**Remote-controlled desert buggy kit**

**Who it is for**
- Builders aged 8 and up who want a model that drives outdoors once it is built.
- We sell online only. Parcels get thrown, and most returns are cars that won't run after hours of building.

**What it is**
- A kit for an open-cage desert buggy with four sprung wheels, a rear wing and remote control. It is built by hand and can be taken apart again.

**Targets**
- 50,000 kits a year
- Built size: at most 350 x 240 x 170 mm
- Mass, ready to drive: at most 750 g
- Speed on a hard floor: at least 14 km/h
- Climbs a 10 degree slope of short grass
- Each wheel can rise at least 18 mm
- Turning circle: at most 1.4 m
- 20 minutes of mixed driving per charge
- Control from 20 m
- Drop of 0.5 m onto a hard floor: pieces may come apart, but must go back together
- No single joint needs more than 65 N by hand

**Use and safety**
- Dry ground, dust and sand, 0 to 40 °C
- EN 71, EN 62115 and ASTM F963; batteries to UN 38.3 for air parcels
- Everything electrical can be tested before packing, and replaced by the customer with a screwdriver

**Must fit our building range**
- Holes on an 8 mm grid: 4.9 mm bore, counterbores 6.2 mm wide and 0.8 mm deep
- Cross-shaped axles: 4.8 mm across, arms 1.8 mm wide
- Beams: 7.4 mm wide, 7.8 mm thick
- Power leads: four cores, 16 x 16 mm stud plug
- 7.4 V nominal supply
- Charging lead with a 5 V micro-USB plug
- Existing 2.4 GHz handset

# The design

**What the brief asks of the structure**

At the 750 g limit the car weighs 7.4 N. A 10 degree slope takes 7.4 x sin 10° = 1.3 N of pull, before rolling drag. A 0.5 m drop brings 7.4 x 0.5 = 3.7 J, far more than small springs can absorb, so some joints must let go unharmed.

**1. A frame that stays a building kit**

A one-piece moulded chassis would be stiffer and quicker to build, but it couldn't be rebuilt into anything else, and one crack would scrap it. I build the frame, floor, cage posts and trailing arms from beams, pins and cross axles on the 8 mm grid. Only the suspension, steering, wheels, panels and powered units get special pieces.

Beams are ABS, for gloss and steady size. Pins and axles are acetal, because split pin ends must spring. A friction pin is 4.92 mm in a 4.9 mm hole, and its 5.6 mm lips open into the counterbore. An axle hole through a full-thickness beam has two small ribs that squeeze the axle by 0.09 mm over 4 mm of length, for an estimated 12 N of grip.

**2. One motor on each rear arm**

A central motor would need a differential, and two jointed shafts to follow the arms through 17 degrees. Those joints are small, loaded and open to sand. Instead, each trailing arm carries its own motor and gears, so nothing in the drive has to bend.

The motor is a bought size 130: 32,000 rpm idle, 14 mN m at stall. Two planetary stages of 4:1 and a 12:20 bevel pair give 26.7:1.

- One planetary stage would give 6.7:1 and about 0.5 N of pull at the same current, which can't climb the slope.
- Three would give 107:1 and under 5 km/h.
- At 1.2 A, each wheel gets (1.2 - 0.25) A x 2.07 mN m/A x 26.7 x 0.77 = 0.04 N m. On a 40.8 mm radius, two wheels pull 2.0 N.
- The 2.5 A current limit allows 0.095 N m each, or 4.7 N in all, for short efforts.

At that peak the bevel teeth carry 0.095 N m / 8.5 mm = 11 N. Throughout this drive, acetal gears run on PA6 ones, so that like does not wear on like.

**3. Long arms behind, wishbones in front**

The rear wheel sits 72 mm behind its pivot. A 19 mm shock stroke swings the arm by 17 degrees and lifts the wheel by 21 mm.

A rigid front axle would be simpler, but 20 mm under one wheel would tilt both by atan(20/154) = 7 degrees and disturb the steering. I use two equal 44 mm wishbones a side. The same stroke swings them by 37 degrees and lifts the wheel by 26 mm. The front axle leans back by 20 degrees, so a wheel that meets a bump moves up and rearward.

All four springs are alike: 0.8 mm stainless wire, 11 mm outside, seven active coils.

- Rate: 70,000 x 0.8⁴ / (8 x 10.2³ x 7) = 0.48 N/mm.
- Preload: (43 - 39.8) x 0.48 = 1.5 N a shock, which just carries the sprung part of the car. It therefore stands near full droop.
- Shut: 22.2 x 0.48 = 10.7 N.

With its shock shut, a rear wheel presses with about 10 N. The axle overhangs its last bearing by 29 mm, and its cross section has a modulus of 7.0 mm³: 10 x 29 / 7.0 = 41 MPa, against about 65 MPa at yield for acetal. The stress reverses with each turn, so fatigue has to be worked out too.

**4. Ball joints that let go**

The knuckles' 5.9 mm balls snap into sockets with a 5.65 mm throat. They should part at 35 to 55 N. A shut front shock pulls the lower ball out of its socket with only 10.7 x 32 / 44 = 8 N. The socket's lips sit crosswise, two above and two below, so a plain two-part mould forms them.

**5. Steering with strength to spare**

The tyre's middle is 20 mm from the kingpin. Turning both front wheels at a standstill takes 2 x 1.85 N x 0.8 x 20 mm = 59 N mm. Over the 21.6 mm steering arm and the 6 mm pinion radius, that is 0.016 N m at the servo. The servo gives 0.09 N m rated and 0.24 N m at stall, from a size 050 motor through four 9:27 stages.

At stall the last wheel's teeth carry 0.24 N m / 6.75 mm = 36 N on a 2.9 mm width. That is about 80 MPa at the root: too much for acetal, little for steel. The last stage is therefore steel, and the wheels of the first two stages are acetal. A potentiometer reads the output shaft itself.

A quarter turn of the servo to each side moves the rack 9.4 mm each way, for about 26 degrees of lock.

**6. Power that a builder can't short with a pin**

Two 400 mAh lithium pouch cells give 7.4 V. They lie in a walled bay with 1.95 mm of room to swell. The control box's six mounting holes run through two walls each, and a further wall behind them keeps long pins off the cells.

All three motors take at most 2 x 2.5 + 0.7 = 5.7 A, and the logic 0.1 A; the cells bear 0.4 Ah x 15 C = 6 A. Their protection boards cut off at 7 A, and a 6 A resettable fuse backs these up.

Three flat leads run to the two drives and the servo; the drive leads have slack at the arm pivots. Both drive units are wired alike, so one spare serves either side.

**7. Wheels and bodywork**

Soft hollow TPE tyres, 81.6 x 38 mm, spread the load on sand and snap onto ABS rims. The rear track is 176 mm. The front track is 154 mm, which keeps the turned tyres off the panels by only about 1 mm at worst. Panels are 1.7 mm ABS shells, with each pin carried by two walls.

**Making, at 50,000 kits a year**

Even a piece used once in a kit is needed 50,000 times a year, so every plastic piece that we make is injection moulded.

- **Beams:** two-plate moulds, parted in the middle plane, with 1 degree of draft each way on full-thickness beams.
- **Pins:** split cavities with core pins.
- **Axles:** parted along their length and gated at an end.
- **Panels:** polished cavities, with slides for the pin holes.
- **Plastic gears:** spark-eroded cavities, gated on a free or sunk face so that the scar can't rub.
- **Two steel servo gears:** metal injection moulded.
- **Springs:** coiled from wire with closed ends.
- **Boards:** FR4, reflow soldered; contact blocks and wires are soldered in afterwards.
- **Bought:** motors, cells, potentiometer, layshaft, leads, contact blocks, fuses and screws.

**Assembly and service**

1. The factory builds and tests the drive units, servo, control box and shocks.
2. The customer pins the front bulkheads round the rack, then adds the shock tower, front corners and bumper.
3. The servo, steering wheel, seat, floor and side frames follow.
4. The control box and roof bar go between the rear posts; then comes the wing.
5. Each rear arm slides onto the pivot axle from its side, and its rail closes the pivot.
6. Leads, cross member, panels and wheels come last.

Each powered unit opens with two screws.

**Check against the brief**

- **Size:** met; about 312 x 214 x 141 mm.
- **Mass:** met by estimate, 640 g, which leaves 110 g for larger cells, their box, the gear covers and stronger rear axles; to be weighed.
- **Speed:** about 16.5 km/h on a hard floor by estimate; to be tested.
- **Slope:** 2.0 N against 1.3 N at the mass limit. The 0.7 N left for drag is 9 % of the weight; to be tested on grass.
- **Wheel travel:** met; 26 mm front, 21 mm rear.
- **Turning circle:** about 1.3 m by geometry, without tyre slip; to be tested.
- **Running time:** 20 minutes allows a mean of 1.2 A. Steady rated pull takes 2 x 1.2 + 0.1 = 2.5 A and empties the cells in under 10 minutes; to be tested. Level grass with 0.7 N of drag alone takes 2 x (0.25 + 0.95 x 0.7 / 2.0) + 0.1 = 1.3 A, so with starts and slopes a miss is likely. The cells need more capacity, sized from a measured mean current, and a larger control box, whose room between the rear posts and under the cross member must still be checked.
- **Radio reach and link to the handset:** to be tested. The antenna sits 20 mm from the cells.
- **Drop:** to be tested. The four springs absorb 4 x 6.1 N x 19 mm = 0.46 J of 3.7 J; a rear axle yields at 65 x 7.0 / 29 = 16 N on its wheel, which the rest will probably exceed. It must be made of steel or borne nearer the wheel.
- **Hand force:** 55 N at most by estimate, at the ball joints; to be tested.
- **Dust, temperature and standards:** finger safety is missed while the gears stand open; the rest is to be tested. The planetary gears are shut in, but the bevel gears and the rack are open, the motor cases have cooling slots and the servo has no seal. The bevel teeth press with up to 11 N and the rack's with 0.24 N m / 6 mm = 40 N, so either can hurt a child's finger. Both need fixed covers that keep fingers out; their room beside the moving parts has to be worked out.
- **Range fit and testing before packing:** met, apart from the handset link. Grid 8 mm, holes 4.9 mm, counterbores 6.2 x 0.8 mm, axles 4.8 mm with 1.8 mm arms, beams 7.4 x 7.8 mm, 7.4 V, stud-plug ports and a micro-USB opening. Each powered unit is complete, so it can run at the factory.
- **Repair:** met only by swapping whole units. Motors, cells and leads are soldered in, so the customer can't change them singly. Is that enough for you, or must they come out by themselves? That takes larger cases and keyed plugs, with both cells in one hard pack.
- **Volume:** the processes suit it; cost has not been worked out.
- **Thrown parcels and returns:** not shown; the packing has to be designed and drop-tested, and the booklet must have the customer run all motors before building.

Weak spots that stay open:

- There is no servo saver, so a kerb strike goes into the gears; one must be added, or the gears shown to bear it.
- In the servo's second stage acetal runs on acetal, and relies on its grease; if it wears in a life test, one gear must be PA6.
- Friction alone damps the shocks; driving tests must show if that is enough.
- At full lock with a shock shut, a front tyre clears the panel by only about 1 mm; this must be worked out again with all play taken up.
- Swapping the two drive plugs makes the car run backwards, because the ports have opposite polarity; the ports must be marked left and right, while the drive plugs stay alike.

The model that follows still has open gears, acetal rear axles and 400 mAh cells. It can't be released until the gears are covered, the rear axles are stronger and the cells last the 20 minutes you asked for.

design.py (build123d, millimetres) builds the pieces and their assembly, and ends with product, the parts list, where each made piece names the folder of its shop programs. Its other words: bodies: what moves as one, the first standing still; joins: how the copies of a body hold; joints: a tree, each at 0 in the pose drawn; stops: copies that meet at the end of a range; loops: pins that close a linkage; couples: gears, screws, belts and cables; rolls: how it runs on the floor; springs: their two ends; cables: drawn only; order: each copy with the way it comes from, and how far; show: about six seconds of the product at work; along: threaded on before the wire is fixed; yearly: how many are made in a year; spec: the ratings, loads, sizes and flows of such a product; drives: what moves each axis. Part 1 of 3:

FILE: design.py
"""Remote-controlled desert buggy of studless building pieces. +x points to the rear, -y to the car's left."""
import math
from collections import defaultdict
from contextlib import contextmanager
from functools import cache, partial

from build123d import *


# ---- The building system: every hole, pin and axle has the common studless building-block sizes
PITCH = 8
BEAM_W, BEAM_T, THIN_T = 7.4, 7.8, 3.9
# Moulds of such pieces hold 0.02; bores that belong to this kit alone run with the play of a usual moulding
HOLE_D, RUNNING_D, COUNTERBORE_D, COUNTERBORE = 4.9, 5, 6.2, 0.8
AXLE_D, AXLE_ARM, AXLE_PLAY, AXLE_SEAT_D, END_FLOAT = 4.8, 1.8, 0.06, 4.78, 0.1
AXLE_GRIP, GRIP_RIB, GRIP_L = 0.09, 0.4, 4  # two crush ribs hold an axle with 3 N a mm: 12 N in a through hole, 25 N in a socket
WHEEL_GRIP = (5.6, 4)  # length and number of the ribs in a rim, which holds with 35 N
FRICTION_PIN_D, SMOOTH_PIN_D, PIN_BORE, PIN_SLOT, PIN_SLOT_L = 4.92, 4.8, 3.2, 1.2, 6.4
COLLAR_D, COLLAR_T, LIP_D, LIP_T = 6, 1.6, 5.6, 0.85
BEAD_D, BEAD_W, BEAD_WINDOW = 5.1, 4.6, 6.2  # a bead runs out before its window's edges, and a thumb pushes it through a hole with 45 N
BUSH_D, BUSH_WAIST, BUSH_FLANGE = 7.2, 6.7, 1.2
FLUTE = 2.1  # half width of the four ribs along a socket
BALL_D, BALL_CORE, BALL_CORE_L, KINGPIN_NECK, BALL_PIN_NECK = 5.9, 2.2, 4.5, 3.7, 3.6
SOCKET_D, SOCKET_SEAT, SOCKET_T = 8.2, 6, 3.2
SOCKET_THROAT = 5.65  # between a socket's lips: the ball snaps in and out with 35 to 55 N
DRAFT, SHUT_OFF, WALL, LEAD_IN = 1, 4, 1.6, 0.4  # where the halves of a mould slide onto each other, they lean by SHUT_OFF
GATE_ROOM = 0.4  # is left for a gate's scar on a face that runs past another piece, or seats in it
BENT = math.degrees(math.atan2(4, 3))  # a bent beam follows the 3-4-5 triangle

# Beams: holes of the first leg from the origin along x ("o" pin, "x" axle), thickness,
# then the second leg's holes, the hole that it starts from and its heading
BEAMS = {
    **{f"Beam {n}": ("o" * n, BEAM_T) for n in (1, 2, 3, 4, 5, 6, 7, 9, 11, 12, 13, 15)},
    "Link 3": ("xox", BEAM_T),
    "Rail 4": ("ooxx", BEAM_T),
    "Rail 7": ("oooooox", BEAM_T),
    "Angle beam 2x3": ("ooo", BEAM_T, "o", 0, 90),
    "Angle beam 2x4": ("oooo", BEAM_T, "o", 0, 90),
    "Angle beam 2x7": ("xoooooo", BEAM_T, "o", 0, 90),
    "Angle beam 3x3": ("ooo", BEAM_T, "oo", 0, 90),
    "Angle beam 3x5": ("ooooo", BEAM_T, "oo", 0, 90),
    "Bent beam 4x4": ("xooo", BEAM_T, "oox", 3, BENT),
    "Thin beam 2": ("xx", THIN_T),
    **{f"Thin beam {n}": ("o" * n, THIN_T) for n in (3, 4)},
    "Thin angle 2x4": ("xooo", THIN_T, "x", 0, 90),
    "Thin tee 3x4": ("xooo", THIN_T, "ox", 2, 90),
    "Arch plate": ("xoxox", THIN_T, "oo", 4, 90),
}
ARCH = ((-1, 6.4), (12, 13.8), (32, 19.7))  # outer edge of the arch plate's bow
ARCH_W, ARCH_NOSE = 4, 4  # the bow's width, and the height of its thick front end
# Pins: what stands below and above the collar, and its length; then where the upper stem has beads between two pieces
PINS = {
    "Pin 1.5": (("pin", 8), ("pin", 4)),
    "Pin 2": (("pin", 8), ("pin", 8)),
    "Smooth pin 2": (("pin", 8), ("pin", 8)),
    "Pin 2.5": (("pin", 8), ("pin", 12), 8),
    "Pin 3": (("pin", 8), ("pin", 16), 8),
    "Offset pin 2": (("pin", 4), ("pin", 12), 8),
    "Offset pin 2.5": (("pin", 8), ("pin", 12), 4),
    "Offset pin 3": (("pin", 4), ("pin", 20), 4, 12),
    "Axle pin 2": (("pin", 8), ("axle", 8)),
    "Axle pin 3": (("pin", 8), ("axle", 16)),
}
AXLES = (2, 3, 4, 5, 6, 7, 10, 11)
STOP_AXLES = (4, 5, 9.5)
STUD_BAR, STUD_KNOB = (2.4, 5), (3.6, 1.2)  # diameter and length of the grip on a stud axle, and of the knob at its end
ROOF_BEND, STEP_BEND = 157.5, 110
CONNECTORS = {"End connector": (0,), "Straight connector": (0, 180), "Roof elbow": (0, ROOF_BEND), "Step elbow": (0, STEP_BEND)}
SOCKET_FROM, SOCKET_TO = 3.8, 11.9
SOCKET_WINDOWS = (-1, 1, -1)  # an elbow's slanted socket is open to each side in turn, as no slide draws that way

# ---- Wheels
TYRE_D, TYRE_W, TYRE_BORE, TREAD_COUNT, GROOVE_W, GROOVE_FROM = 81.6, 38, 39, 20, 5.7, 2
RIM_D, RIM_W, RIM_SEAT_D = 43.2, 26, 40
HUB_FROM, HUB_TO, WEB_AT, SPOKES = -5, 11, 2, 6
FRONT_TRACK, REAR_TRACK = 154, 176
STEERING_WHEEL_D, STEERING_RIM, STEERING_HUB_L = 24, 2.6, 6.6

# ---- Suspension and steering
WISHBONE_L, DROOP = 44, 16
LUG = (32, 6)  # the shock's pin on the lower wishbone: along it, above it
LEG_HOLES, LEG_HOLE_L, REAR_EYE = (8.5, 16.5, 24.5), 6, (12.1, 18)
FRONT_EYE, UPPER_WEB = (-15.9, -12.1), 2.8  # the upper wishbone's second eye, 20 from the far end of its first, holds the caster
NECK_FLARE = (2.9, 5.5)  # a kingpin's neck spreads to this radius at the hub, from this height
STEERING_ARM = (-2.3, 21.6)  # the track rod's ball from the kingpin: outward, rearward
STEERING_ARM_T, HUB_D, KNUCKLE_REACH = 7.2, 8.4, 14.8
RACK_BALL_Y, RACK_FOOT, RACK_TEETH = 20, 3.8, 8
RACK_TONGUE = (32, 3.2, 9.7)  # slides under the blocks beside the pinion's bearing, and keeps the rack level
PINION_TEETH, PINION_SHIFT = 12, 0.3  # module 1
SERVO_SWING = 90
ARM_L, ARM_Y, MOTOR_Y, MOTOR_BAR = 72, 32, 16, 16  # the trailing arm's long beam, the drive module beside it, and the bar ahead of the wheel's axle that carries it
STROKE, LOWER_SEAT, UPPER_SEAT, SEAT_D, SEAT_T = 19, 16, 14, 11.4, 1.4
SHOCK_EYE_D, ROD_D, BARREL_D, BARREL_BORE = 8.2, 4, 7.6, 4.2
HEAD_D, HEAD_H, HEAD_CORE = 8.4, 7, 2.5  # a front barrel runs on past its pin, up under the tower's cap
BARB, BARB_W, ROD_SPLIT = 0.6, 2, 1.6  # each barb gives 0.5 to pass the bore, and its prong's tip 0.7
SPRING_D, SPRING_WIRE, SPRING_COILS, SPRING_FREE = 11, 0.8, 7, 43  # 0.48 N/mm: the 1.5 N of preload just carry the car
SPIGOT_D, SPIGOT_H = 9.2, 1.2  # centres the spring's foot
BEVEL_WHEEL, BEVEL_PINION = 20, 12  # module 1; the pinion drives, and the wheel is on the road wheel's axle
BEVEL_BACK = 11.9
BEVELS = {BEVEL_WHEEL: (BEVEL_PINION, 4.2, 8.9, 10.4), BEVEL_PINION: (BEVEL_WHEEL, 7.5, BEVEL_BACK, 6.7)}  # mate, front, back of the teeth, outer radius

# ---- Body panels: outline (length, height), outer curve at the root and at the tip as three points (height, bulge)
PANEL_WALL, SKIRT, PANEL_RIB = 1.7, 2.9, 1.3
SIDE_CURVE = ((0, 4.8), (9, 5.2), (26, -3.5))
# eye: place, lower end and floor of the recess; tube: place and lower end of a blind eye on the inside;
# tuck: from where, and by how much, the tip curves in; side: where the unmirrored panel sits
PANELS = {
    "Side panel": dict(outline=((0, 0), (92, 0), (93.5, 2), (91, 10.5), (21, 26), (0, 26)), root=SIDE_CURVE, tip=SIDE_CURVE, side=1,
                       edge_holes=(12, 20, 28, 36, 44, 52, 60), edge_from=8.2, root_holes=(4, 12), eye=(21, 20.5, -9, -2.5), ribs=(40, 56, 72), seam=2.5, tuck=(56, 3.4)),
    "Rear panel": dict(outline=((0, 0), (14, 0), (58.5, 3.5), (59.5, 23), (54, 27.5), (12, 28), (0, 26)), root=SIDE_CURVE, tip=((0, 3), (16, 4.6), (32, 1)), side=-1,
                       root_holes=(4, 12), eye=(13, 7, -5, 1), tube=(14, 23, -9), ribs=(34,), dimple=(7, 22.5), tuck=(8, 6)),
    "Wing tip": dict(outline=((0, 0), (83, 0), (85, 2), (82, 9), (16, 24), (0, 24)), root=((0, 9), (9, 9.4), (25, 3.5)),
                     tip=((0, 4.8), (9, 5.2), (25, -0.7)), side=1, edge_holes=(12, 20, 28, 36), edge_from=6.4, root_holes=(4, 12, 20),
                     eye=(13, 18.5, -7, 1.5), ribs=(46, 62), keel=(40, 80)),
}
EYE_D, EYE_RECESS_D, EYE_STEM_D = 10, 7.2, 8
SEAM, DIMPLE = (0.6, 0.25), (5, 0.4)  # width and depth of a panel's seam line and of its round dimple
FLANK_Y, FLANK_TOE = 48.6, 5.5
WING_CENTRE_L, WING_CENTRE_W, WING_CENTRE_TOP = 31.6, 23.8, 4.6
PILLAR_L, STEP_LEG, CROSS_MEMBER_DIP = 88, 24, 5

# ---- Drive module, along z from its nose
MODULE_D, MODULE_BORE, MODULE_JOINT, MODULE_END, MODULE_PIVOT = 24, 21.6, 19.5, 49.6, 52
MODULE_FLATS, MODULE_DRAFT, EAR_R, EAR_D, EAR_TURN = 21.6, 0.75, 14.3, 4.8, 52
LEAD_Y, CAN_RIBS = 11.8, (9.8, 9.5)  # the grommet's seat in the hood at the joint; spacing and reach of the ribs that hold the can
VENTS, VENT_Y, VENT_SIZE = (31, 42), 5.2, (1.6, 9)  # they cool the can and its fuse; the motor plate keeps the gears shut in
FINE, SUN, PLANET, RING = 0.5, 12, 12, 36  # module and teeth of both planetary stages, which run in silicone grease
STAGE_AT, STAGE_W, CARRIER_T, PLANET_PIN = (9.9, 14.6), 3.1, 1.4, 2
CAN_D, CAN_FLATS, CAN_L, CAN_BOSS, CAN_SHAFT, CAN_SHAFT_L = 20.1, 15.1, 25, 6.1, 2, 9  # size 130
TAB_X, TAB_T, MOTOR_FUSE, KNURL_L = 0.33, 0.4, (4.5, 3.2, 0.8), 3  # a can's terminals stand at this share of its diameter
SCREW_D, SCREW_L, SCREW_PILOT, SCREW_CLEAR, SCREW_HEAD = 2.2, 9.5, 1.7, 2.4, 4.2
CORE_D, CORES, WIRE_D, CELL_WIRE_D = 1.5, 4, 0.8, 1.1  # ribbon lead, and hook-up wires
GROMMET_W, GROMMET_NECK, GROMMET_FLANGE, GROMMET_BARB = 7.1, 2.6, (4, 1.2), 0.4

# ---- Servo, along x from its front and z from its underside
SERVO_L, SERVO_W, SERVO_H = 56, 23.8, 39.8
HUMP_LINES, HUMP_LINE_DEPTH = (25, 50, 75), 0.3  # degrees from the top of the hump
SERVO_OUT, SERVO_STEP = 12, 9  # height of the output, and from one shaft to the next
SERVO_PINION, SERVO_WHEEL, SERVO_SHIFT = 9, 27, 0.35  # greased; the contact ratio is 1.28, and 1.13 with all play taken up
TRAIN_AT, TRAIN_STEP, PINION_W, WHEEL_W, GEAR_HUB, SPACER_L = 9.6, 3, 3.2, 2.4, (3.6, 0.2), 3
GEAR_DISH = (10, 0.6)  # sinks a compound gear's web, and the gate's scar with it
GEAR_SHAFT, GEAR_PLAY, PRESS, LAYSHAFT_AT, LAYSHAFT_L = 2, 0.05, 0.04, 6.4, 18
PLATE_AT, SERVO_CAN_AT, PLATE_Y, PLATE_BOSS, PLATE_LIP = 21.6, 23.2, (4, 34), (4, 2.2), 4.5  # the plate that the train is built on
SERVO_CAN_D, SERVO_CAN_FLATS, SERVO_CAN_L, SERVO_CAN_BOSS, SERVO_CAN_SHAFT = 15.5, 12, 26.9, 5, 1.5  # size 050
POT_W, POT_T, POT_TAB, POT_PILOT = 8, 4, (5.5, 3), 4
SENSOR_BUSH = (4.4, 2.7)  # lies in the steel output gear and grips the potentiometer's shaft, so that no motion is lost
SERVO_HOLES, SERVO_SCREWS, SHELL_SPIGOT = (4, 28, 44), ((4.5, 31), (36, 4.2)), (4.4, 1)
SERVO_BOARD, SERVO_BOARD_AT, SERVO_LEAD_Y = (25, 20, 1), (41.65, 12), 19
PAD_PITCH, LEAD_PADS_X, POT_PADS_X, MOTOR_PADS = 2, 4.6, -10.4, (10.4, 5.1)  # where wires enter the servo board

# ---- Control box, x across the car and z from its underside
BOX_L, BOX_W, BOX_JOINT, BOX_TOP, BOX_STEP = 71.8, 31.8, 18.8, 26.6, 28.6
BOX_BEVEL, BOX_FILLET = (4, 5.5), 0.8  # the bevel at each end of the lid's front half: inward and downward
BOX_WALL, BOX_LAP, BUTTON_D, BUTTON_FLANGE, BUTTON_PLAY = 2.2, 1.2, 4.4, 1.2, 0.3
BOX_SCREWS, BOX_SCREW_SEAT = ((-12.3, -10.4), (16, 10.4)), 15.2
CELL, CELL_AT, CELL_PAD = (31.5, 20, 7), (7.85, -3.4), (26, 16, 0.5)  # at one end, 20 from the antenna at the other; 14 % of room to swell
CELL_FILM, BAY_WALL, BAY_GAP, BAY_STOPS = (31, 19.6, 0.25), 1.6, (-7.2, 3.2), (-4, 4)  # walls and a film part the cells from the board; their wires leave by the gap
GUARD_H = 16.6  # a wall behind the holes in each end keeps long pins and axles off the cells; it ends under the ports' tails
BOARD = (59, 27, 1.2)
PORTS, PORT_Y, PORT_ROW, PORT_PITCH = (-24, -8, 8, 24), 8, 8.9, 2.54  # middle of a plug, and the row of its socket's tails
SOCKET_W, SOCKET_FOOT, SOCKET_HEAD, STRIP = 10.4, (2.2, 4), 5.4, (1.4, 0.4)  # a contact block stands in place of each port's two rear studs
STUD_D, STUD_H, STUD_GRIP, PLUG_W, PLUG_H = 4.8, 1.7, 0.05, 15.6, 5
BUTTON_AT, LAMPS = (0, -8.5), ((5.5, -11.5), (9.5, -11.5))  # one lamp for power, link and a low battery, one for charging
SWITCH_W, SWITCH_H, SWITCH_BODY, SWITCH_STEM_D, SWITCH_TRAVEL = 5.2, 2.5, 1.5, 2, 0.25
USB_TONGUE, CELL_PADS = (9.6, 15.4), ((-11.6, -2.9), (-11.6, -5.8))  # the board's tongue carries a micro-USB socket
SENSE_PADS = ((-11.6, -0.3), (-11.6, 1.7))  # the tap between the cells, and the lower cell's thermistor

# ---- Sizes that follow from these
BACK, SIDE, UP = Vector(1, 0, 0), Vector(0, 1, 0), Vector(0, 0, 1)
FRONT, DOWN = -BACK, -UP
SIDES, ENDS = {-1: "left", 1: "right"}, ("front", "rear")
ON_BASE = (Align.CENTER, Align.CENTER, Align.MIN)
ACROSS = Rot(90, 0, 0)  # lays a feature's z along y
BOX_HOLES = [(s, k * PITCH) for s in SIDES for k in (-1, 0, 1)]
DROOP_ANGLE = math.degrees(math.asin(DROOP / WISHBONE_L))
KINGPIN_Y = 2 * PITCH + math.sqrt(WISHBONE_L**2 - DROOP**2)
SHOCK_TOP = Vector(PITCH, 2 * PITCH, 7 * PITCH)
SHOCK_FOOT = Vector(PITCH, 2 * PITCH, 0) + Vector(0, *LUG).rotate(Axis.X, -DROOP_ANGLE)
SHOCK_L = (SHOCK_TOP - SHOCK_FOOT).length
SPRING_L = SHOCK_L - UPPER_SEAT - LOWER_SEAT
BARREL_L = SHOCK_L - LOWER_SEAT - SPIGOT_H - STROKE
ROD_TIP = SHOCK_L - STROKE - 4.8
BARB_AT = ROD_TIP - 2.4
RACK_BALL = Vector(3 * PITCH, RACK_BALL_Y, 0)
KNUCKLE_BALL = Vector(STEERING_ARM[1], KINGPIN_Y + STEERING_ARM[0], -DROOP)
TRACK_ROD_L = (KNUCKLE_BALL - RACK_BALL).length
PLANET_R = FINE * (SUN + PLANET) / 2
STAGE_RATIO = 1 + RING / SUN
SMALL_GEAR_W, GATE_FLAT = STAGE_W - END_FLOAT - GATE_ROOM, MODULE_BORE / 2 - END_FLOAT - GATE_ROOM
EARS = [Vector(s * EAR_R, 0, 0).rotate(Axis.Z, EAR_TURN) for s in SIDES]
LEAD_Z = MODULE_JOINT + GROMMET_FLANGE[0] / 2 + 0.05  # the gear case's rim traps the grommet's flange
SENSOR_BUSH_AT = TRAIN_AT + TRAIN_STEP - END_FLOAT - GATE_ROOM - SENSOR_BUSH[1]
LAYSHAFT_Y, SERVO_CAN_Y = SERVO_OUT + SERVO_STEP, SERVO_OUT + 2 * SERVO_STEP
HEAD_Y = PORT_ROW + (SOCKET_HEAD - SOCKET_FOOT[0]) / 2
CELL_LEVELS = [WALL + CELL_PAD[2] + k * (CELL[2] + CELL_PAD[2]) for k in range(2)]


# ======== Features that many pieces share ========

def polar(r, degrees):
    return Vector(r, 0, 0).rotate(Axis.Z, degrees)


def cross(play=0.0):
    """The section of an axle; with play, of the hole that takes one."""
    with BuildSketch() as section:
        Rectangle(PITCH, AXLE_ARM + play)
        Rectangle(AXLE_ARM + play, PITCH)
        Circle((AXLE_D + play) / 2, mode=Mode.INTERSECT)
    return section.sketch


def ribbed_cross(ribs=2):
    """The section of an axle hole: free at the axle's flanks, with ribs that bite its tips."""
    with BuildSketch() as section:
        add(cross(AXLE_PLAY))
        Circle(AXLE_SEAT_D / 2, mode=Mode.INTERSECT)
        with PolarLocations((AXLE_D - AXLE_GRIP + GRIP_RIB) / 2, ribs, 90):
            Circle(GRIP_RIB / 2, mode=Mode.SUBTRACT)
    return section.sketch


@cache
def axle_socket(length, ribs=2):
    """A straight cross hole along z."""
    with BuildPart() as hole:
        extrude(ribbed_cross(ribs), length / 2, both=True)
    return hole.part


@cache
def axle_hole(length=PITCH + 1, grip=GRIP_L, ribs=2):
    """A cross hole along z that grips in its middle and opens toward both ends."""
    flare = (length - grip) * math.tan(math.radians(DRAFT))
    with BuildPart() as hole:
        add(axle_socket(grip, ribs))
        for s in SIDES:
            loft([Pos(0, 0, s * grip / 2) * cross(AXLE_PLAY), Pos(0, 0, s * length / 2) * cross(AXLE_PLAY + flare)], ruled=True)
    return hole.part


@cache
def pin_hole(thick=BEAM_T, d=HOLE_D):
    """A bore along z with a lead-in and a counterbore at each end, for a pin's collar and lips."""
    r, wide, floor = d / 2, COUNTERBORE_D / 2, thick / 2 - COUNTERBORE
    half = ((r, floor - 0.25), (r + 0.08, floor), (wide - 0.04, floor), (wide + 0.04, floor + 2 * COUNTERBORE), (0, floor + 2 * COUNTERBORE))
    with BuildPart() as hole:
        with BuildSketch(Plane.XZ):
            Polygon(*half, *((x, -z) for x, z in half[::-1]), align=None)
        revolve()
    return hole.part


@cache
def plain_bore(d, length):
    """A bore along z with a lead-in at each end."""
    half = ((d / 2, length / 2 - LEAD_IN), (d / 2 + LEAD_IN + 0.1, length / 2 + 0.1), (d / 2 + LEAD_IN + 0.1, length / 2 + 0.6), (0, length / 2 + 0.6))
    with BuildPart() as hole:
        with BuildSketch(Plane.XZ):
            Polygon(*half, *((x, -z) for x, z in half[::-1]), align=None)
        revolve()
    return hole.part


def bar(a, b, width):
    """The outline of a round-ended bar from a to b."""
    a, b = Vector(a), Vector(b)
    with BuildSketch() as outline:
        if a == b:
            with Locations(a):
                Circle(width / 2)
        else:
            SlotCenterPoint((a + b) / 2, b, width)
    return outline.sketch


def rib(length, root, depth):
    """A wall along x that stands on z = 0 and thins by its draft toward z = depth."""
    top = root - 2 * depth * math.tan(math.radians(MODULE_DRAFT))
    with BuildPart() as wall:
        with BuildSketch(Plane.YZ):
            Polygon((-root / 2, 0), (root / 2, 0), (top / 2, depth), (-top / 2, depth), align=None)
        extrude(amount=length / 2, both=True)
    return wall.part


def post(d, height, draft=DRAFT):
    """A round boss of diameter d on z = 0 that thins toward its top."""
    with BuildPart() as boss:
        Cone(d / 2, d / 2 - height * math.tan(math.radians(draft)), height, align=ON_BASE)
    return boss.part


def pocket(length, width, depth):
    """A recess from z = 0 up whose walls lean in by their draft; length and width hold at its floor."""
    grow = 2 * depth * math.tan(math.radians(MODULE_DRAFT))
    with BuildPart() as recess:
        with BuildSketch():
            Rectangle(length + grow, width + grow)
        extrude(amount=depth, taper=MODULE_DRAFT)
    return recess.part


@cache
def socket_sleeve(start, end, ring=BUSH_FLANGE):
    """A ribbed sleeve along x with a plain ring at its mouth."""
    with BuildPart() as sleeve:
        with BuildSketch(Plane.YZ.offset(start)):
            Rectangle(PITCH, 2 * FLUTE)
            Rectangle(2 * FLUTE, PITCH)
            Circle(BUSH_D / 2 - 0.1, mode=Mode.INTERSECT)
        extrude(amount=end - start - ring)
        with BuildSketch(Plane.YZ.offset(end)):
            Circle(BUSH_D / 2)
        extrude(amount=-ring)
    return sleeve.part


@cache
def axle_stem(length):
    """An axle from z = 0 up, with a lead-in at its end."""
    with BuildPart() as stem:
        with BuildSketch(Plane.XZ):
            Polygon((0, 0), (AXLE_D / 2 + 0.2, 0), (AXLE_D / 2 + 0.2, length - 0.7), (AXLE_D / 2 - 0.5, length), (0, length), align=None)
        revolve()
        extrude(cross(), length, mode=Mode.INTERSECT)
    return stem.part


def crescents(d, outer, profile):
    """A ridge with this profile (radius, z) on the two x sides of a pin; it closes to the pin's size when they are squeezed."""
    with BuildPart() as ridge:
        with BuildSketch(Plane.YZ):
            Polygon((0, profile[0][1]), *profile, (0, profile[-1][1]), align=None)
        revolve()
        with BuildSketch():
            SlotOverall(outer + 0.1, d + 0.06)
        extrude(amount=3 * PITCH, mode=Mode.INTERSECT)
    return ridge.part


def windowed(length, beads):
    """The beads that the slot in a pin's end doesn't reach; each gives way into a window of its own, square to that slot."""
    return [z for z in beads if z < length - PIN_SLOT_L]


@cache
def pin_stem(length, d, beads):
    """A pin from z = 0 up. Its lips and beads snap into a counterbore; their backs let go at a firm pull."""
    r, end, windows = d / 2, length - END_FLOAT, windowed(length, beads)
    lip, crest = end - LIP_T, end - LIP_T + (LIP_D - d) / 2
    with BuildPart() as stem:
        add(crescents(d, LIP_D, ((r, 0), (r, lip), (LIP_D / 2, crest), (LIP_D / 2, crest + 0.1), (r - 0.1, end))))
        for z in beads:
            add(crescents(BEAD_W, BEAD_D, ((r - 0.1, z - 1), (BEAD_D / 2, z - 0.6), (BEAD_D / 2, z + 0.6), (r - 0.1, z + 1))), rotation=(0, 0, 90 * (z in windows)))
        for z in windows:
            with Locations((0, 0, z)):
                Box(PITCH, PIN_SLOT, BEAD_WINDOW, mode=Mode.SUBTRACT)
    return stem.part


@cache
def ball_stud(start, neck):
    """A cored tow ball at z = PITCH, on a neck from z = start."""
    with BuildPart() as stud:
        with Locations((0, 0, PITCH)):
            Sphere(BALL_D / 2)
        with Locations((0, 0, start)):
            Cylinder(neck / 2, PITCH - 1 - start, align=ON_BASE)
        with Locations((0, 0, PITCH + BALL_D / 2 - BALL_CORE_L)):
            Cylinder(BALL_CORE / 2, PITCH, align=ON_BASE, mode=Mode.SUBTRACT)
    return stud.part


def quarters():
    """Two opposite quarters round the z axis, toward +y and -y, whose sides lean in toward the top."""
    grow = SOCKET_T / 2 * math.tan(math.radians(SHUT_OFF))
    with BuildPart() as pair:
        for heading in (45, 225):
            with BuildSketch(Location((0, 0, -SOCKET_T / 2), heading)):
                with Locations((-grow, -grow)):
                    Rectangle(PITCH, PITCH, align=(Align.MIN, Align.MIN))
            extrude(amount=SOCKET_T, taper=SHUT_OFF)
    return pair.part


@cache
def ball_seat():
    """What a ring socket leaves free: two lips above the ball and two below, crosswise, so that a plain mould opens."""
    with BuildPart() as seat:
        Sphere(SOCKET_SEAT / 2)
        Cylinder(SOCKET_THROAT / 2, SOCKET_T)
        upper = Cylinder(SOCKET_SEAT / 2 + 0.05, SOCKET_T / 2, align=ON_BASE, mode=Mode.PRIVATE)
        add([upper - quarters(), Pos(0, 0, -SOCKET_T / 2) * upper & quarters()])
    return seat.part


def tooth_half_angle(r, module, teeth, shift, play):
    """Half the angle, in degrees, that a 20 degree involute tooth spans at radius r."""
    pressure = math.radians(20)
    base = module * teeth / 2 * math.cos(pressure)
    involute = lambda a: math.tan(a) - a
    thick = module * (math.pi / 2 + 2 * shift * math.tan(pressure)) - play
    return math.degrees(thick / (module * teeth) + involute(pressure) - involute(math.acos(min(base / r, 1))))


def gear(module, teeth, shift=0.0, tip=0.9, root=1.2, play=0.08):
    """A spur gear's outline, with a tooth on +x."""
    low, high = module * (teeth / 2 + shift - root), module * (teeth / 2 + shift + tip)
    start = max(low, module * teeth / 2 * math.cos(math.radians(20)))
    radii = (start, 0.6 * start + 0.4 * high, high)
    half = lambda r: tooth_half_angle(r, module, teeth, shift, play)
    with BuildSketch() as outline:
        with BuildLine():
            for k in range(teeth):
                at = 360 * k / teeth
                for way in (-1, 1):
                    ThreePointArc(*(polar(r, at + way * half(r)) for r in radii))
                    if start > low:
                        Line(polar(low, at + way * half(start)), polar(start, at + way * half(start)))
                Line(polar(high, at - half(high)), polar(high, at + half(high)))
                Line(polar(low, at + half(start)), polar(low, at + 360 / teeth - half(start)))
        make_face()
    return outline.sketch


# ======== Beams, pins, axles and connectors ========

def beam_holes(name):
    """Kind, place and heading of each hole of a beam."""
    first, _, *second = BEAMS[name]
    holes = [(kind, Vector(k * PITCH, 0, 0), 0) for k, kind in enumerate(first)]
    if second:
        kinds, start, heading = second
        holes += [(kind, holes[start][1] + polar((k + 1) * PITCH, heading), heading) for k, kind in enumerate(kinds)]
    return holes


@cache
def make_beam(name):
    first, thick, *second = BEAMS[name]
    holes = beam_holes(name)
    bores = {"o": pin_hole(thick), "x": axle_hole() if thick > GRIP_L else axle_socket(PITCH)}
    with BuildPart() as beam:
        with BuildSketch():
            add(bar(holes[0][1], holes[len(first) - 1][1], BEAM_W))
            if second:
                add(bar(holes[second[1]][1], holes[-1][1], BEAM_W))
            if name == "Arch plate":
                add(bar((0, 0), (0.6, ARCH_NOSE), BEAM_W))
                with BuildLine():
                    bow = ThreePointArc(*ARCH)
                    inner = [bow @ t + (bow % t).rotate(Axis.Z, -90) * ARCH_W for t in (0, 0.5, 1)]
                    ThreePointArc(*inner)
                    Line(bow @ 0, inner[0])
                    Line(bow @ 1, inner[2])
                make_face()
        extrude(amount=thick / 2, both=True, taper=DRAFT if thick == BEAM_T else 0)
        for kind, at, heading in holes:
            with Locations(Location(at, heading)):
                add(bores[kind], mode=Mode.SUBTRACT)
    return beam.part


def pin_bores(name):
    """From and to of the hollow in each pin end."""
    (_, below), (kind, above), *_ = PINS[name]
    middle = (above - below) / 2
    return [(-below, middle), (middle, above)] if kind == "pin" else [(-below, -COLLAR_T / 2)]


@cache
def make_pin(name):
    d = SMOOTH_PIN_D if name.startswith("Smooth") else FRICTION_PIN_D
    slot = min(PIN_SLOT_L, sum(length for _, length in PINS[name][:2]) / 2 - 1)
    with BuildPart() as pin:
        Cylinder(COLLAR_D / 2, COLLAR_T)
        if PINS[name][1][0] == "axle":  # an axle hole has no counterbore for the collar
            split(bisect_by=Plane.XY, keep=Keep.BOTTOM)
        for (kind, length), turn, beads in zip(PINS[name], (180, 0), ((), PINS[name][2:])):
            add(pin_stem(length, d, beads) if kind == "pin" else axle_stem(length - END_FLOAT), rotation=(turn, 0, 0))
        with Locations(*[(0, 0, s * (length - END_FLOAT)) for (kind, length), s in zip(PINS[name], SIDES) if kind == "pin"]):
            Box(PIN_SLOT, PITCH, 2 * slot, mode=Mode.SUBTRACT)
        for start, end in pin_bores(name):
            with Locations((0, 0, start)):
                Cylinder(PIN_BORE / 2, end - start, align=ON_BASE, mode=Mode.SUBTRACT)
    return pin.part


@cache
def make_axle(modules):
    with BuildPart() as axle:
        add(axle_stem(modules * PITCH / 2 - END_FLOAT))
        mirror(about=Plane.XY)
    return axle.part


@cache
def make_stop_axle(modules):
    with BuildPart() as axle:
        add(axle_stem(modules * PITCH - END_FLOAT))
        Cylinder(COLLAR_D / 2, COUNTERBORE + 0.05, align=ON_BASE)
    return axle.part


@cache
def make_stud_axle():
    with BuildPart() as axle:
        add(make_stop_axle(2))
        for (d, length), start in ((STUD_BAR, 0), (STUD_KNOB, STUD_BAR[1] - STUD_KNOB[1])):
            with BuildSketch(Plane.XY.offset(-start)):
                Circle(d / 2)
            extrude(amount=-length)
    return axle.part


@cache
def make_ball_pin():
    with BuildPart() as pin:
        with Locations((0, 0, BEAM_T / 2)):
            add(axle_stem(1.5 * PITCH), rotation=(180, 0, 0))
            Cylinder(COLLAR_D / 2 - 0.2, 0.6, align=ON_BASE)
        add(ball_stud(BEAM_T / 2 + 0.3, BALL_PIN_NECK))
    return pin.part


@cache
def make_bush(length):
    r, waist, end = BUSH_D / 2, BUSH_WAIST / 2, length / 2
    with BuildPart() as bush:
        with BuildSketch(Plane.XZ):
            Polygon((0, 0), (waist, 0), (waist, end - BUSH_FLANGE - 0.3), (r, end - BUSH_FLANGE), (r, end), (0, end), align=None)
        revolve()
        mirror(about=Plane.XY)
        add(axle_hole() if length > GRIP_L else axle_socket(PITCH), mode=Mode.SUBTRACT)
    return bush.part


@cache
def make_joiner():
    with BuildPart() as joiner:
        add(socket_sleeve(0, PITCH - END_FLOAT), rotation=(0, 90, 0))
        mirror(about=Plane.XY)
        add(axle_socket(3 * PITCH), mode=Mode.SUBTRACT)
    return joiner.part


def socket_windows(heading, width, start, end):
    """The room from start to end out from the middle plane, at each window of a slanted socket, and the side that it opens to."""
    length, flare, rooms = (SOCKET_TO - SOCKET_FROM) / len(SOCKET_WINDOWS), 2 * math.tan(math.radians(SHUT_OFF)), []
    for k, side in enumerate(SOCKET_WINDOWS):
        with BuildPart() as room:
            for z in (start, end):
                with BuildSketch(Rot(0, 0, heading) * Pos(SOCKET_FROM + (k + 0.5) * length, 0, side * z)):
                    Rectangle(length + flare * z, width + flare * z / 2)
            loft(ruled=True)
        rooms.append((room.part, side))
    return rooms


@cache
def make_connector(name):
    with BuildPart() as connector:
        with BuildSketch():
            Circle(BEAM_W / 2)
        extrude(amount=BEAM_T / 2, both=True, taper=DRAFT)
        for heading in CONNECTORS[name]:
            add(socket_sleeve(0.5, SOCKET_TO), rotation=(0, 0, heading))
        for heading in CONNECTORS[name]:
            extrude(Rot(0, 0, heading) * Plane.YZ.offset(SOCKET_FROM).location * ribbed_cross(), PITCH + 1, mode=Mode.SUBTRACT)
            if heading % 90:
                add([room for room, _ in socket_windows(heading, AXLE_D + 0.04, 0, PITCH)], mode=Mode.SUBTRACT)
                for s in SIDES:  # the mouth's draft
                    split(bisect_by=Plane(polar(SOCKET_TO, heading), z_dir=polar(-1, heading) + UP * s * math.tan(math.radians(DRAFT))))
        add(pin_hole(), mode=Mode.SUBTRACT)
    return connector.part


@cache
def make_cross_block(modules):
    """An axle hole along z, and pin holes along y beside it."""
    last = (modules - 1) * PITCH
    with BuildPart() as block:
        with BuildSketch():
            add(bar((0, 0), (last + PITCH, 0), BEAM_T))
        extrude(amount=BEAM_W / 2, both=True, taper=DRAFT)
        extrude(Plane.XZ * bar((-PITCH, 0), (last, 0), BEAM_W), PITCH, both=True, mode=Mode.INTERSECT)
        add(axle_hole(), mode=Mode.SUBTRACT)
        with Locations(*[Location((k * PITCH, 0, 0), (90, 0, 0)) for k in range(1, modules)]):
            add(pin_hole(), mode=Mode.SUBTRACT)
    return block.part


@cache
def make_shock_bridge():
    with BuildPart() as bridge:
        with BuildSketch():
            add(bar((-2 * PITCH, 0), (2 * PITCH, 0), BEAM_W))
            with Locations((0, PITCH / 2 + 1.8)):
                Rectangle(BEAM_T, PITCH + 3.8)
        extrude(amount=BEAM_T / 2, both=True, taper=DRAFT)
        with GridLocations(2 * PITCH, 0, 2, 1):
            add(pin_hole(), mode=Mode.SUBTRACT)
        with GridLocations(2 * PITCH, 0, 3, 1):
            add(axle_hole(), mode=Mode.SUBTRACT)
        with Locations(Location((0, PITCH, 0), (0, 90, 0))):
            add(axle_hole(), mode=Mode.SUBTRACT)
    return bridge.part


# ======== Suspension and steering ========

@cache
def make_upper_wishbone():
    """x along the arm, y to the rear. Turned over, it serves the other side."""
    front, back = FRONT_EYE
    with BuildPart() as arm:
        with BuildSketch():
            Polygon((1, -3.6), (WISHBONE_L, -3.6), (WISHBONE_L, 1.2), (16, 1.2), (1, 3.6), align=None)  # passes in front of the spring
            Polygon((1, front + 0.1), (7, front + 0.1), (33, -3.5), (25, -3.5), (6.5, back - 0.1), (1, back - 0.1), align=None)
            with Locations((WISHBONE_L, 0)):
                Circle(SOCKET_D / 2)
        extrude(amount=UPPER_WEB / 2, both=True)
        with BuildSketch(Plane.XZ.offset(0.2)):
            Polygon((1, -2.9), (24, -2.9), (38, -1), (38, 1), (24, 2.9), (1, 2.9), align=None)
        extrude(amount=2)
        Cylinder(BEAM_W / 2, PITCH, rotation=(90, 0, 0))
        with Locations((0, (front + back) / 2)):
            Cylinder(BEAM_W / 2, back - front, rotation=(90, 0, 0))
        with Locations(Pos(0, (front + PITCH / 2) / 2) * ACROSS):
            add(plain_bore(HOLE_D, PITCH / 2 - front), mode=Mode.SUBTRACT)
        with Locations((WISHBONE_L, 0)):
            add(ball_seat(), mode=Mode.SUBTRACT)
    return arm.part


@cache
def make_lower_wishbone(side):
    """x along the arm, y to the rear on the left side."""
    with BuildPart() as arm:
        with BuildSketch():
            Polygon((2.6, -3.6), (6, -3.6), (6, -6), (28, -6), (WISHBONE_L, -3.4), (WISHBONE_L, 3.4), (27, 3.6), (9, 17.7), (2.6, 17.7),
                    (2.6, 12.4), (7, 12.4), (17, 3.6), (2.6, 3.6), align=None)
            with Locations((WISHBONE_L, 0)):
                Circle(SOCKET_D / 2)
        extrude(amount=SOCKET_T / 2, both=True)
        extrude(Plane.XZ.offset(PITCH) * bar((LEG_HOLES[0], 0), (LEG_HOLES[-1], 0), BEAM_W), 3.6, both=True)
        Cylinder(BEAM_W / 2, BEAM_T, rotation=(90, 0, 0))
        with Locations((0, sum(REAR_EYE) / 2)):
            Cylinder(BEAM_W / 2, REAR_EYE[1] - REAR_EYE[0], rotation=(90, 0, 0))
        with BuildPart():
            with BuildSketch(Plane.XZ):
                with Locations(LUG):
                    Circle(BEAM_W / 2)
                Polygon((LUG[0] - 4.2, 0), (LUG[0] + 4.2, 0), (LUG[0] + 3.6, LUG[1] + 0.4), (LUG[0] - 3.6, LUG[1] + 0.4), align=None)
            extrude(amount=PITCH, both=True)
            add(rib(2 * WISHBONE_L, BEAM_T + 0.1, 2 * LUG[1]), mode=Mode.INTERSECT)
        with Locations((LUG[0], 0, -SOCKET_T / 2)):
            add(pocket(4.6, 4, 3.4), mode=Mode.SUBTRACT)
        with Locations(ACROSS):
            add(axle_socket(PITCH), mode=Mode.SUBTRACT)
        extrude(Plane.XZ.offset(-PITCH) * cross(AXLE_PLAY), -REAR_EYE[1], mode=Mode.SUBTRACT)  # only the first eye grips
        with Locations(Pos(LUG[0], 0, LUG[1]) * ACROSS):
            add(pin_hole(), mode=Mode.SUBTRACT)
        with Locations(*[Pos(x, -12) * ACROSS for x in LEG_HOLES]):
            Cylinder(HOLE_D / 2, 2 * LEG_HOLE_L, mode=Mode.SUBTRACT)
        with Locations((WISHBONE_L, 0)):
            add(ball_seat(), mode=Mode.SUBTRACT)
    return arm.part if side < 0 else mirror(arm.part, Plane.XZ)


@cache
def make_track_rod():
    with BuildPart() as rod:
        with BuildSketch():
            with Locations((0, 0), (TRACK_ROD_L, 0)):
                Circle(SOCKET_D / 2)
            with Locations((TRACK_ROD_L / 2, 0)):
                Rectangle(TRACK_ROD_L, 3)
        extrude(amount=SOCKET_T / 2, both=True)
        with Locations((0, 0), (TRACK_ROD_L, 0)):
            add(ball_seat(), mode=Mode.SUBTRACT)
    return rod.part


@cache
def make_knuckle():
    """x along the stub axle, y to the rear, z along the kingpin. Turned over, it serves the other side."""
    x, y = STEERING_ARM
    with BuildPart() as knuckle:
        with BuildSketch():
            Polygon((0, 0), (10, 0), (10, 14.5), (7, 17.3), (x + 1, y + 1.3), (x, y - 3.6), (5, 12.8), (5, 6.5), (0, 4.3), align=None)  # between shock and rim
        extrude(amount=STEERING_ARM_T / 2, both=True)
        with BuildSketch():
            with Locations(STEERING_ARM):
                Circle(BEAM_W / 2)
        extrude(amount=BEAM_T / 2 - END_FLOAT, both=True, taper=DRAFT)
        add(post(HUB_D, KNUCKLE_REACH, MODULE_DRAFT), rotation=(0, 90, 0))
        add(post(HUB_D, BEAM_T / 2, MODULE_DRAFT), rotation=(0, -90, 0))
        with BuildSketch(Plane.XZ):
            with BuildLine():
                flare = TangentArc((KINGPIN_NECK / 2, NECK_FLARE[1]), (NECK_FLARE[0], HUB_D / 2 + 0.05), tangent=(0, -1))
                Polyline(flare @ 1, (NECK_FLARE[0], 0), (0, 0), (0, NECK_FLARE[1]), flare @ 0)
            make_face()
            mirror(about=Plane.XZ)
        revolve()
        add(ball_stud(NECK_FLARE[1], KINGPIN_NECK))
        add(ball_stud(NECK_FLARE[1], KINGPIN_NECK), rotation=(180, 0, 0))
        with Locations(Location(((KNUCKLE_REACH - BEAM_T / 2) / 2, 0, 0), (0, 90, 0))):
            add(pin_hole(KNUCKLE_REACH + BEAM_T / 2, RUNNING_D), mode=Mode.SUBTRACT)
        with Locations(STEERING_ARM):
            Cylinder(HOLE_D / 2, PITCH, mode=Mode.SUBTRACT)
    return knuckle.part


@cache
def make_rack():
    """x across the car, y up from the lower wishbones' pivots."""
    line = 3 * PITCH - PINION_TEETH / 2 - PINION_SHIFT
    slant, end, half = math.tan(math.radians(20)), RACK_BALL_Y + BEAM_W / 2, RACK_TEETH * math.pi / 2
    teeth = [((k + 0.5) * math.pi - half + way * (math.pi / 4 - 0.04 - rise * slant), line + rise)
             for k in range(RACK_TEETH) for way, rise in ((-1, -1.2), (-1, 0.9), (1, 0.9), (1, -1.2))]
    top = PITCH + BEAM_T / 2
    with BuildPart() as rack:
        with BuildSketch():
            Polygon((-end, PITCH / 2 + 0.1), (-15, PITCH / 2 + 0.1), (-14, RACK_FOOT), (14, RACK_FOOT), (15, PITCH / 2 + 0.1), (end, PITCH / 2 + 0.1),
                    (end, top), (half + 1, top), *teeth[::-1], (-half - 1, top), (-end, top), align=None)
        extrude(amount=BEAM_T / 2, both=True, taper=MODULE_DRAFT)
        for face in (Plane.XY.offset(BEAM_T / 2), Plane.XY.offset(-BEAM_T / 2).reverse()):
            up = face.y_dir.Y
            with BuildSketch(face):
                Polygon(*[(x, up * y) for x, y in ((-16, 5.6), (16, 5.6), (16, 10.3), (12.2, 10.3), (11, 14.9), (-11, 14.9), (-12.2, 10.3), (-16, 10.3))][::round(up)], align=None)
            extrude(amount=-2.9, mode=Mode.SUBTRACT)
        with BuildSketch():
            with Locations((0, 2 * PITCH - BEAM_W / 2 - 0.1)):
                Rectangle(*RACK_TONGUE[:2], align=(Align.CENTER, Align.MAX))
        extrude(amount=-RACK_TONGUE[2], taper=MODULE_DRAFT)
        with Locations(*[Pos(s * RACK_BALL_Y, PITCH) * ACROSS for s in SIDES]):
            add(axle_hole(), mode=Mode.SUBTRACT)
    return rack.part


@cache
def make_steering_pinion():
    with BuildPart() as pinion:
        extrude(gear(1, PINION_TEETH, PINION_SHIFT, play=0.12), 2.9, both=True)
        with BuildSketch():
            Circle(BUSH_D / 2)
        extrude(amount=BEAM_T / 2, both=True)
        add(axle_hole(), mode=Mode.SUBTRACT)
    return pinion.part


@cache
def make_shock_barrel(end):
    """The pin's bore at the origin along y, the tube toward -z. The rod's barbs run in two windows."""
    with BuildPart() as barrel:
        with BuildSketch(Plane.XZ):
            Polygon((0, -2), (3.3, -2), (BARREL_D / 2, -6), (BARREL_D / 2, SEAT_T + 0.4 - UPPER_SEAT), (SEAT_D / 2, SEAT_T - UPPER_SEAT), (SEAT_D / 2, 0.06 - UPPER_SEAT),
                    (4.6, -UPPER_SEAT), (4.4, -UPPER_SEAT - 1.5), (BARREL_D / 2, -UPPER_SEAT - 2), (BARREL_D / 2, -BARREL_L), (0, -BARREL_L), align=None)
        revolve()
        if end == "front":
            with BuildSketch(Plane.XY.offset(HEAD_H)):
                Circle(HEAD_D / 2)
                Rectangle(2 * HEAD_D, BEAM_T, mode=Mode.INTERSECT)
            extrude(amount=SEAT_T - UPPER_SEAT - HEAD_H)
            with Locations((0, 0, HEAD_H - HEAD_CORE)):
                add(post(BARREL_BORE, HEAD_CORE, -DRAFT), mode=Mode.SUBTRACT)
        else:
            extrude(Plane.XZ * bar((0, 0), (0, 0), SHOCK_EYE_D), BEAM_T / 2, both=True, taper=DRAFT)
        with Locations(ACROSS):
            add(pin_hole(), mode=Mode.SUBTRACT)
        with Locations((0, 0, -BARREL_L)):
            Cylinder(BARREL_BORE / 2, BARREL_L - 4.5, align=ON_BASE, mode=Mode.SUBTRACT)
            Cone(BARREL_BORE / 2 + LEAD_IN, BARREL_BORE / 2, 2 * LEAD_IN, align=ON_BASE, mode=Mode.SUBTRACT)
        with BuildSketch(Plane.XZ):
            with Locations((0, BARB_AT - SHOCK_L)):
                Rectangle(BARB_W + 0.4, ROD_TIP - BARB_AT + STROKE, align=(Align.CENTER, Align.MIN))
        extrude(amount=SEAT_D, both=True, mode=Mode.SUBTRACT)
    return barrel.part


@cache
def make_shock_rod():
    """The eye at the origin with its bore along y, the rod toward +z. Its split tip snaps into the barrel."""
    r, under, stop = ROD_D / 2, LOWER_SEAT - SEAT_T, LOWER_SEAT + SPIGOT_H
    squeezed = BARREL_BORE - 0.1
    with BuildPart() as barbs:  # crescents, which close to a circle that passes the bore
        with BuildSketch(Plane.YZ):
            Polygon((-r - BARB, BARB_AT), (r + BARB, BARB_AT), (r + BARB, BARB_AT + 0.5), (r - 0.5, ROD_TIP), (0.5 - r, ROD_TIP), (-r - BARB, BARB_AT + 0.5), align=None)
        extrude(amount=BARB_W / 2, both=True)
        with BuildSketch():
            SlotOverall(ROD_D + 2 * BARB - 0.02, squeezed, rotation=90)
        extrude(amount=SHOCK_L, mode=Mode.INTERSECT)
    with BuildPart() as rod:
        with BuildSketch(Plane.XZ):
            Polygon((0, under), (SEAT_D / 2, under), (SEAT_D / 2, LOWER_SEAT), (SPIGOT_D / 2, LOWER_SEAT), (SPIGOT_D / 2 - 0.2, stop),
                    (r, stop), (r, ROD_TIP - 1), (r - 0.2, ROD_TIP), (0, ROD_TIP), align=None)
        revolve()
        extrude(Plane.XZ * bar((0, 0), (0, 0), BEAM_W), BEAM_T / 2, both=True, taper=DRAFT)
        with BuildSketch(Plane.XY.offset(2)):
            Rectangle(PITCH, 2.4)
            Rectangle(2.4, 5.8)
            Circle(3.3, mode=Mode.INTERSECT)
        extrude(amount=under - 2)
        add(barbs.part)
        with Locations((0, 0, ROD_TIP)):
            Box(PITCH, ROD_SPLIT, 20, mode=Mode.SUBTRACT)
        with Locations(ACROSS):
            add(pin_hole(), mode=Mode.SUBTRACT)
    return rod.part


@cache
def make_spring():
    with BuildPart() as spring:
        Cylinder(SPRING_D / 2, SPRING_L, align=ON_BASE)
        Cylinder(SPRING_D / 2 - SPRING_WIRE, SPRING_L, align=ON_BASE, mode=Mode.SUBTRACT)
    return spring.part


def bevel_outline(teeth, mate, z):
    """A bevel gear's teeth, cut square to its axis at z from the apex; module 1 at the heel."""
    cone = math.atan2(teeth, mate)
    slant, virtual = math.hypot(teeth, mate) / 2, teeth / math.cos(cone)
    spot = lambda rise, at, way: polar(z * math.tan(cone + math.atan(rise / slant)),
                                       at + way * tooth_half_angle(virtual / 2 + rise, 1, virtual, 0, 0.14) * virtual / teeth)
    with BuildSketch(Plane.XY.offset(z)) as outline:
        with BuildLine():
            for k in range(teeth):
                at = 360 * (k + (teeth > mate) / 2) / teeth
                for way in (-1, 1):
                    ThreePointArc(*(spot(rise, at, way) for rise in (-1.1, 0, 0.8)))
                Line(spot(0.8, at, -1), spot(0.8, at, 1))
                Line(spot(-1.1, at, 1), spot(-1.1, at + 360 / teeth, -1))
        make_face()
    return outline.sketch


@cache
def make_bevel(teeth):
    """The apex of its cone at the origin, the gear toward +z."""
    mate, front, back, outer = BEVELS[teeth]
    with BuildPart() as bevel:
        loft([bevel_outline(teeth, mate, z) for z in (front, back)], ruled=True)
        with Locations(Location((0, 0, back), (180, 0, 0))):
            add(post(2 * outer, PITCH), mode=Mode.INTERSECT)
        if back < BEVEL_BACK:
            with Locations((0, 0, back)):
                Cylinder(BUSH_D / 2, BEVEL_BACK - back, align=ON_BASE)
            with BuildSketch(Plane.XY.offset(back)):
                Circle(outer - 2.4)
                Circle(BUSH_D / 2, mode=Mode.SUBTRACT)
            extrude(amount=-1.6, mode=Mode.SUBTRACT)
        add(axle_socket(4 * PITCH), mode=Mode.SUBTRACT)
    return bevel.part

# ======== Wheels ========

@cache
def make_tyre():
    r, w, seat = TYRE_D / 2, TYRE_W / 2, TYRE_BORE / 2
    with BuildPart() as tread:
        with BuildSketch(Plane.XZ):
            with BuildLine():
                ThreePointArc((r - 0.9, -11.5), (r, 0), (r - 0.9, 11.5))
                Polyline((r - 0.9, 11.5), (r - 1.7, 11.7), (r - 2.2, 15), (r - 5.6, w - 0.4), (r - 6.6, w - 0.8), (r - 3.6, 11), (r - 3.6, -11),
                         (r - 6.6, 0.8 - w), (r - 5.6, 0.4 - w), (r - 2.2, -15), (r - 1.7, -11.7), (r - 0.9, -11.5))
            make_face()
        revolve()
        for way in SIDES:  # the grooves of one side stand between those of the other
            with BuildSketch(Plane.YZ.offset(r - 9)) as groove:
                with Locations((0, way * (GROOVE_FROM + w / 2))):
                    RectangleRounded(GROOVE_W, w, 1.6)
            cutter = extrude(amount=10, mode=Mode.PRIVATE)
            with PolarLocations(0, TREAD_COUNT, way * 90 / TREAD_COUNT):
                add(cutter, mode=Mode.SUBTRACT)
    with BuildPart() as tyre:
        with BuildSketch(Plane.XZ):
            for way in SIDES:
                with BuildLine():
                    at = lambda *points: [(x, way * z) for x, z in points]
                    TangentArc(at((r - 2, 0), (r - 2.9, 11.5)), tangent=(0, way))
                    Polyline(at((r - 2.9, 11.5), (r - 6.3, w), (27, w), (RIM_D / 2 + 0.2, RIM_W / 2), (RIM_D / 2 + 0.2, 11.5), (seat, 11.5), (seat, 8.7),
                                (22.6, 8.7), (23.4, 11.8), (27.9, w - 1.8), (r - 7.5, w - 1.8), (r - 4.6, 11)))
                    TangentArc(at((r - 3.8, 0), (r - 4.6, 11)), tangent=(0, way))
                    Line((r - 3.8, 0), (r - 2, 0))
                make_face()
        revolve()
        add(tread.part)
    return tyre.part


def trefoil(grow):
    with BuildSketch() as outline:
        Circle(6.6 + grow)
        with PolarLocations(PITCH, 3):
            Circle(5.3 + grow)
    return outline.sketch


@cache
def make_rim():
    """z points outward; the hub has an axle hole and three pin holes."""
    r, w, seat = RIM_D / 2, RIM_W / 2, RIM_SEAT_D / 2
    bore, top = seat - 1.9, HUB_TO - 0.6
    with BuildPart() as rim:
        with BuildSketch(Plane.XZ):
            Polygon((0, WEB_AT), (bore, WEB_AT), (bore + 0.35, -w), (r, -w), (r, -11.6), (seat, -11.6), (seat, -8.5), (seat + 1, -8.3), (seat + 1, -7.3), (seat, -7),
                    (seat, 7), (seat + 1, 7.3), (seat + 1, 8.3), (seat, 8.5), (seat, 11.6), (r, 11.6), (r, w), (bore + 1.6, w), (bore + 0.3, w - 1.4),
                    (bore, WEB_AT + WALL), (0, WEB_AT + WALL), align=None)
        revolve()
        with BuildSketch(Plane.XY.offset(WEB_AT)):
            Circle(bore - 0.6)
            Circle(14.2, mode=Mode.SUBTRACT)
            with PolarLocations(11, SPOKES, 30):
                Rectangle(20, 6, mode=Mode.SUBTRACT)
        extrude(amount=WALL, mode=Mode.SUBTRACT)
        with BuildPart(mode=Mode.PRIVATE) as spoke:
            with Locations((12.6, 0, WEB_AT + 1)):
                add(rib(12.4, 1.5, top - WEB_AT - 1.2))
            split(bisect_by=Plane((10, 0, top), z_dir=(0.45, 0, 1)), keep=Keep.BOTTOM)
        with PolarLocations(0, SPOKES, 30):
            add(spoke.part)
        extrude(Plane.XY.offset(WEB_AT) * trefoil(0.6), top - WEB_AT, taper=DRAFT)
        extrude(Plane.XY.offset(top) * trefoil(-0.6), -2.6, mode=Mode.SUBTRACT)
        extrude(Plane.XY.offset(WEB_AT) * trefoil(-0.8), 4.2, taper=DRAFT, mode=Mode.SUBTRACT)
        with Locations((0, 0, WEB_AT + 5)):
            add(post(BEAM_W + 0.2, HUB_TO - WEB_AT - 5))
            add(post(BEAM_W + 0.2, WEB_AT + 5 - HUB_FROM, MODULE_DRAFT), rotation=(180, 0, 0))
            with PolarLocations(PITCH, 3):
                add(post(9.8, 5), rotation=(180, 0, 0))
                add(post(BEAM_W - 0.2, BEAM_T - 5))
        with Locations((0, 0, WEB_AT)), PolarLocations(PITCH, 3):
            add(post(HOLE_D, 2 * PITCH, -MODULE_DRAFT), mode=Mode.SUBTRACT)
        with Locations((0, 0, WEB_AT + WALL / 2)):
            add(axle_hole(3 * PITCH, *WHEEL_GRIP), mode=Mode.SUBTRACT)
    return rim.part


@cache
def make_steering_wheel():
    r = (STEERING_WHEEL_D - STEERING_RIM) / 2
    with BuildPart() as wheel:
        Torus(r, STEERING_RIM / 2)
        with PolarLocations(r / 2 + 1, 4):
            Box(r - 2, 2.2, 1.8)
        with Locations(Location((0, 0, 1.2), (180, 0, 0))):
            Cylinder(BUSH_D / 2 - 0.2, 1.2, align=ON_BASE)
        add(post(BUSH_D, STEERING_HUB_L), rotation=(180, 0, 0))
        with Locations((0, 0, GRIP_L / 2 - STEERING_HUB_L)):
            add(axle_hole(2 * PITCH), mode=Mode.SUBTRACT)
    return wheel.part


# ======== Body panels ========

def under_panel(name, drop=0.0):
    """All that lies under a panel's outer face, lowered by drop; x along it, y up from its straight edge, z outward."""
    spec, past = PANELS[name], 15
    length = max(x for x, _ in spec["outline"])
    root, tip = (Edge.make_three_point_arc(*((0, y, z - drop) for y, z in spec[end])) for end in ("root", "tip"))
    knee, tuck = spec.get("tuck", (0, 0))
    sections = 8 if tuck else 2
    with BuildPart() as under:
        for x in (k * (length + 2 * past) / (sections - 1) - past for k in range(sections)):
            centre = root.arc_center + (tip.arc_center - root.arc_center) * (x / length) + DOWN * tuck * (max(x - knee, 0) / (length - knee)) ** 2
            with BuildSketch(Plane((x, centre.Y, centre.Z), x_dir=DOWN, z_dir=BACK)):
                Circle(root.radius + (tip.radius - root.radius) * x / length)
        loft(ruled=not tuck)
    return under.part


def hanging_wall(at, heading, length, thick):
    """A wall that hangs from a panel's shell down to the underside of its pin holes."""
    return Pos(*at, 12) * Rot(0, 0, heading) * Rot(180, 0, 0) * rib(length, thick + 0.3, 12 + BEAM_T / 2)


def panel_ports(name):
    """Where pins enter a panel's edge and root, and which way they point."""
    spec = PANELS[name]
    return [*((Vector(x, 0, 0), SIDE) for x in spec.get("edge_holes", ())), *((Vector(0, y, 0), BACK) for y in spec["root_holes"])]


@cache
def make_panel(name, side):
    spec = PANELS[name]
    *eye, bottom, floor = spec["eye"]
    with BuildSketch(Plane.XY.offset(-12)) as outline:
        Polygon(*[(max(x, END_FLOAT), max(y, END_FLOAT)) for x, y in spec["outline"]], align=None)
    with BuildPart() as frame:  # the rim and the cross ribs under the shell
        extrude(outline.sketch, 24)
        extrude(offset(outline.sketch, -PANEL_RIB, kind=Kind.INTERSECTION, mode=Mode.PRIVATE), 24, mode=Mode.SUBTRACT)
        with Locations(*[(x, 12) for x in spec["ribs"]]):
            Box(PANEL_RIB, 60, 24)
        add(under_panel(name, SKIRT), mode=Mode.SUBTRACT)
    with BuildPart() as panel:
        extrude(outline.sketch, 24)
        add(under_panel(name, PANEL_WALL), mode=Mode.SUBTRACT)
        add(frame.part)
        for holes, heading, start in ((spec.get("edge_holes"), 0, spec.get("edge_from")), (spec["root_holes"], 90, 0)):
            for depth, thick in ((0.6, 2.6), (6.25, 1.5)) if holes else ():  # each pin runs through two walls
                middle, length = (start + holes[-1] + 5) / 2, holes[-1] + 5 - start
                add(hanging_wall((depth, middle) if heading else (middle, depth), heading, length, thick))
        if "keel" in spec:  # the edge's wall runs out toward the tip
            start, end = spec["keel"]
            with BuildPart():
                add(hanging_wall(((start + end) / 2, 1.4), 0, end - start, 2))
                split(bisect_by=Plane((start + 2, 0, -BEAM_T / 2), z_dir=(-1, 0, 6)))
        with Locations(Location((*eye, 12), (180, 0, 0))):
            add(post(EYE_D, 12 - floor + 1.3))
            add(post(EYE_STEM_D, 12 - bottom))
        if "tube" in spec:
            *at, mouth = spec["tube"]
            with BuildPart():
                with Locations((*at, mouth)):
                    add(post(BEAM_W, 12 - mouth, -DRAFT))
                    add(post(HOLE_D + 0.1, 12 - mouth, MODULE_DRAFT), mode=Mode.SUBTRACT)
        extrude(outline.sketch, 24, mode=Mode.INTERSECT)
        add(under_panel(name), mode=Mode.INTERSECT)
        if "seam" in spec:
            with BuildPart(mode=Mode.SUBTRACT):
                with Locations((spec["seam"], 12)):
                    Box(SEAM[0], 60, 24)
                add(under_panel(name, SEAM[1]), mode=Mode.SUBTRACT)
        if "dimple" in spec:
            with BuildPart(mode=Mode.SUBTRACT):
                with Locations((*spec["dimple"], -PITCH)):
                    add(post(DIMPLE[0], 2 * PITCH, -DRAFT))
                add(under_panel(name, DIMPLE[1]), mode=Mode.SUBTRACT)
        with Locations((*eye, floor)):
            add(post(HOLE_D, 12, -MODULE_DRAFT), rotation=(180, 0, 0), mode=Mode.SUBTRACT)
            add(post(EYE_RECESS_D, 12, -DRAFT), mode=Mode.SUBTRACT)
        for at, way in panel_ports(name):
            with Locations(Plane(at, z_dir=way).location):
                Cylinder(HOLE_D / 2, 2 * (PITCH - 0.7), mode=Mode.SUBTRACT)
                Cylinder(COUNTERBORE_D / 2, 2 * (COUNTERBORE + END_FLOAT), mode=Mode.SUBTRACT)
    return panel.part if side == spec["side"] else mirror(panel.part, Plane.YZ)
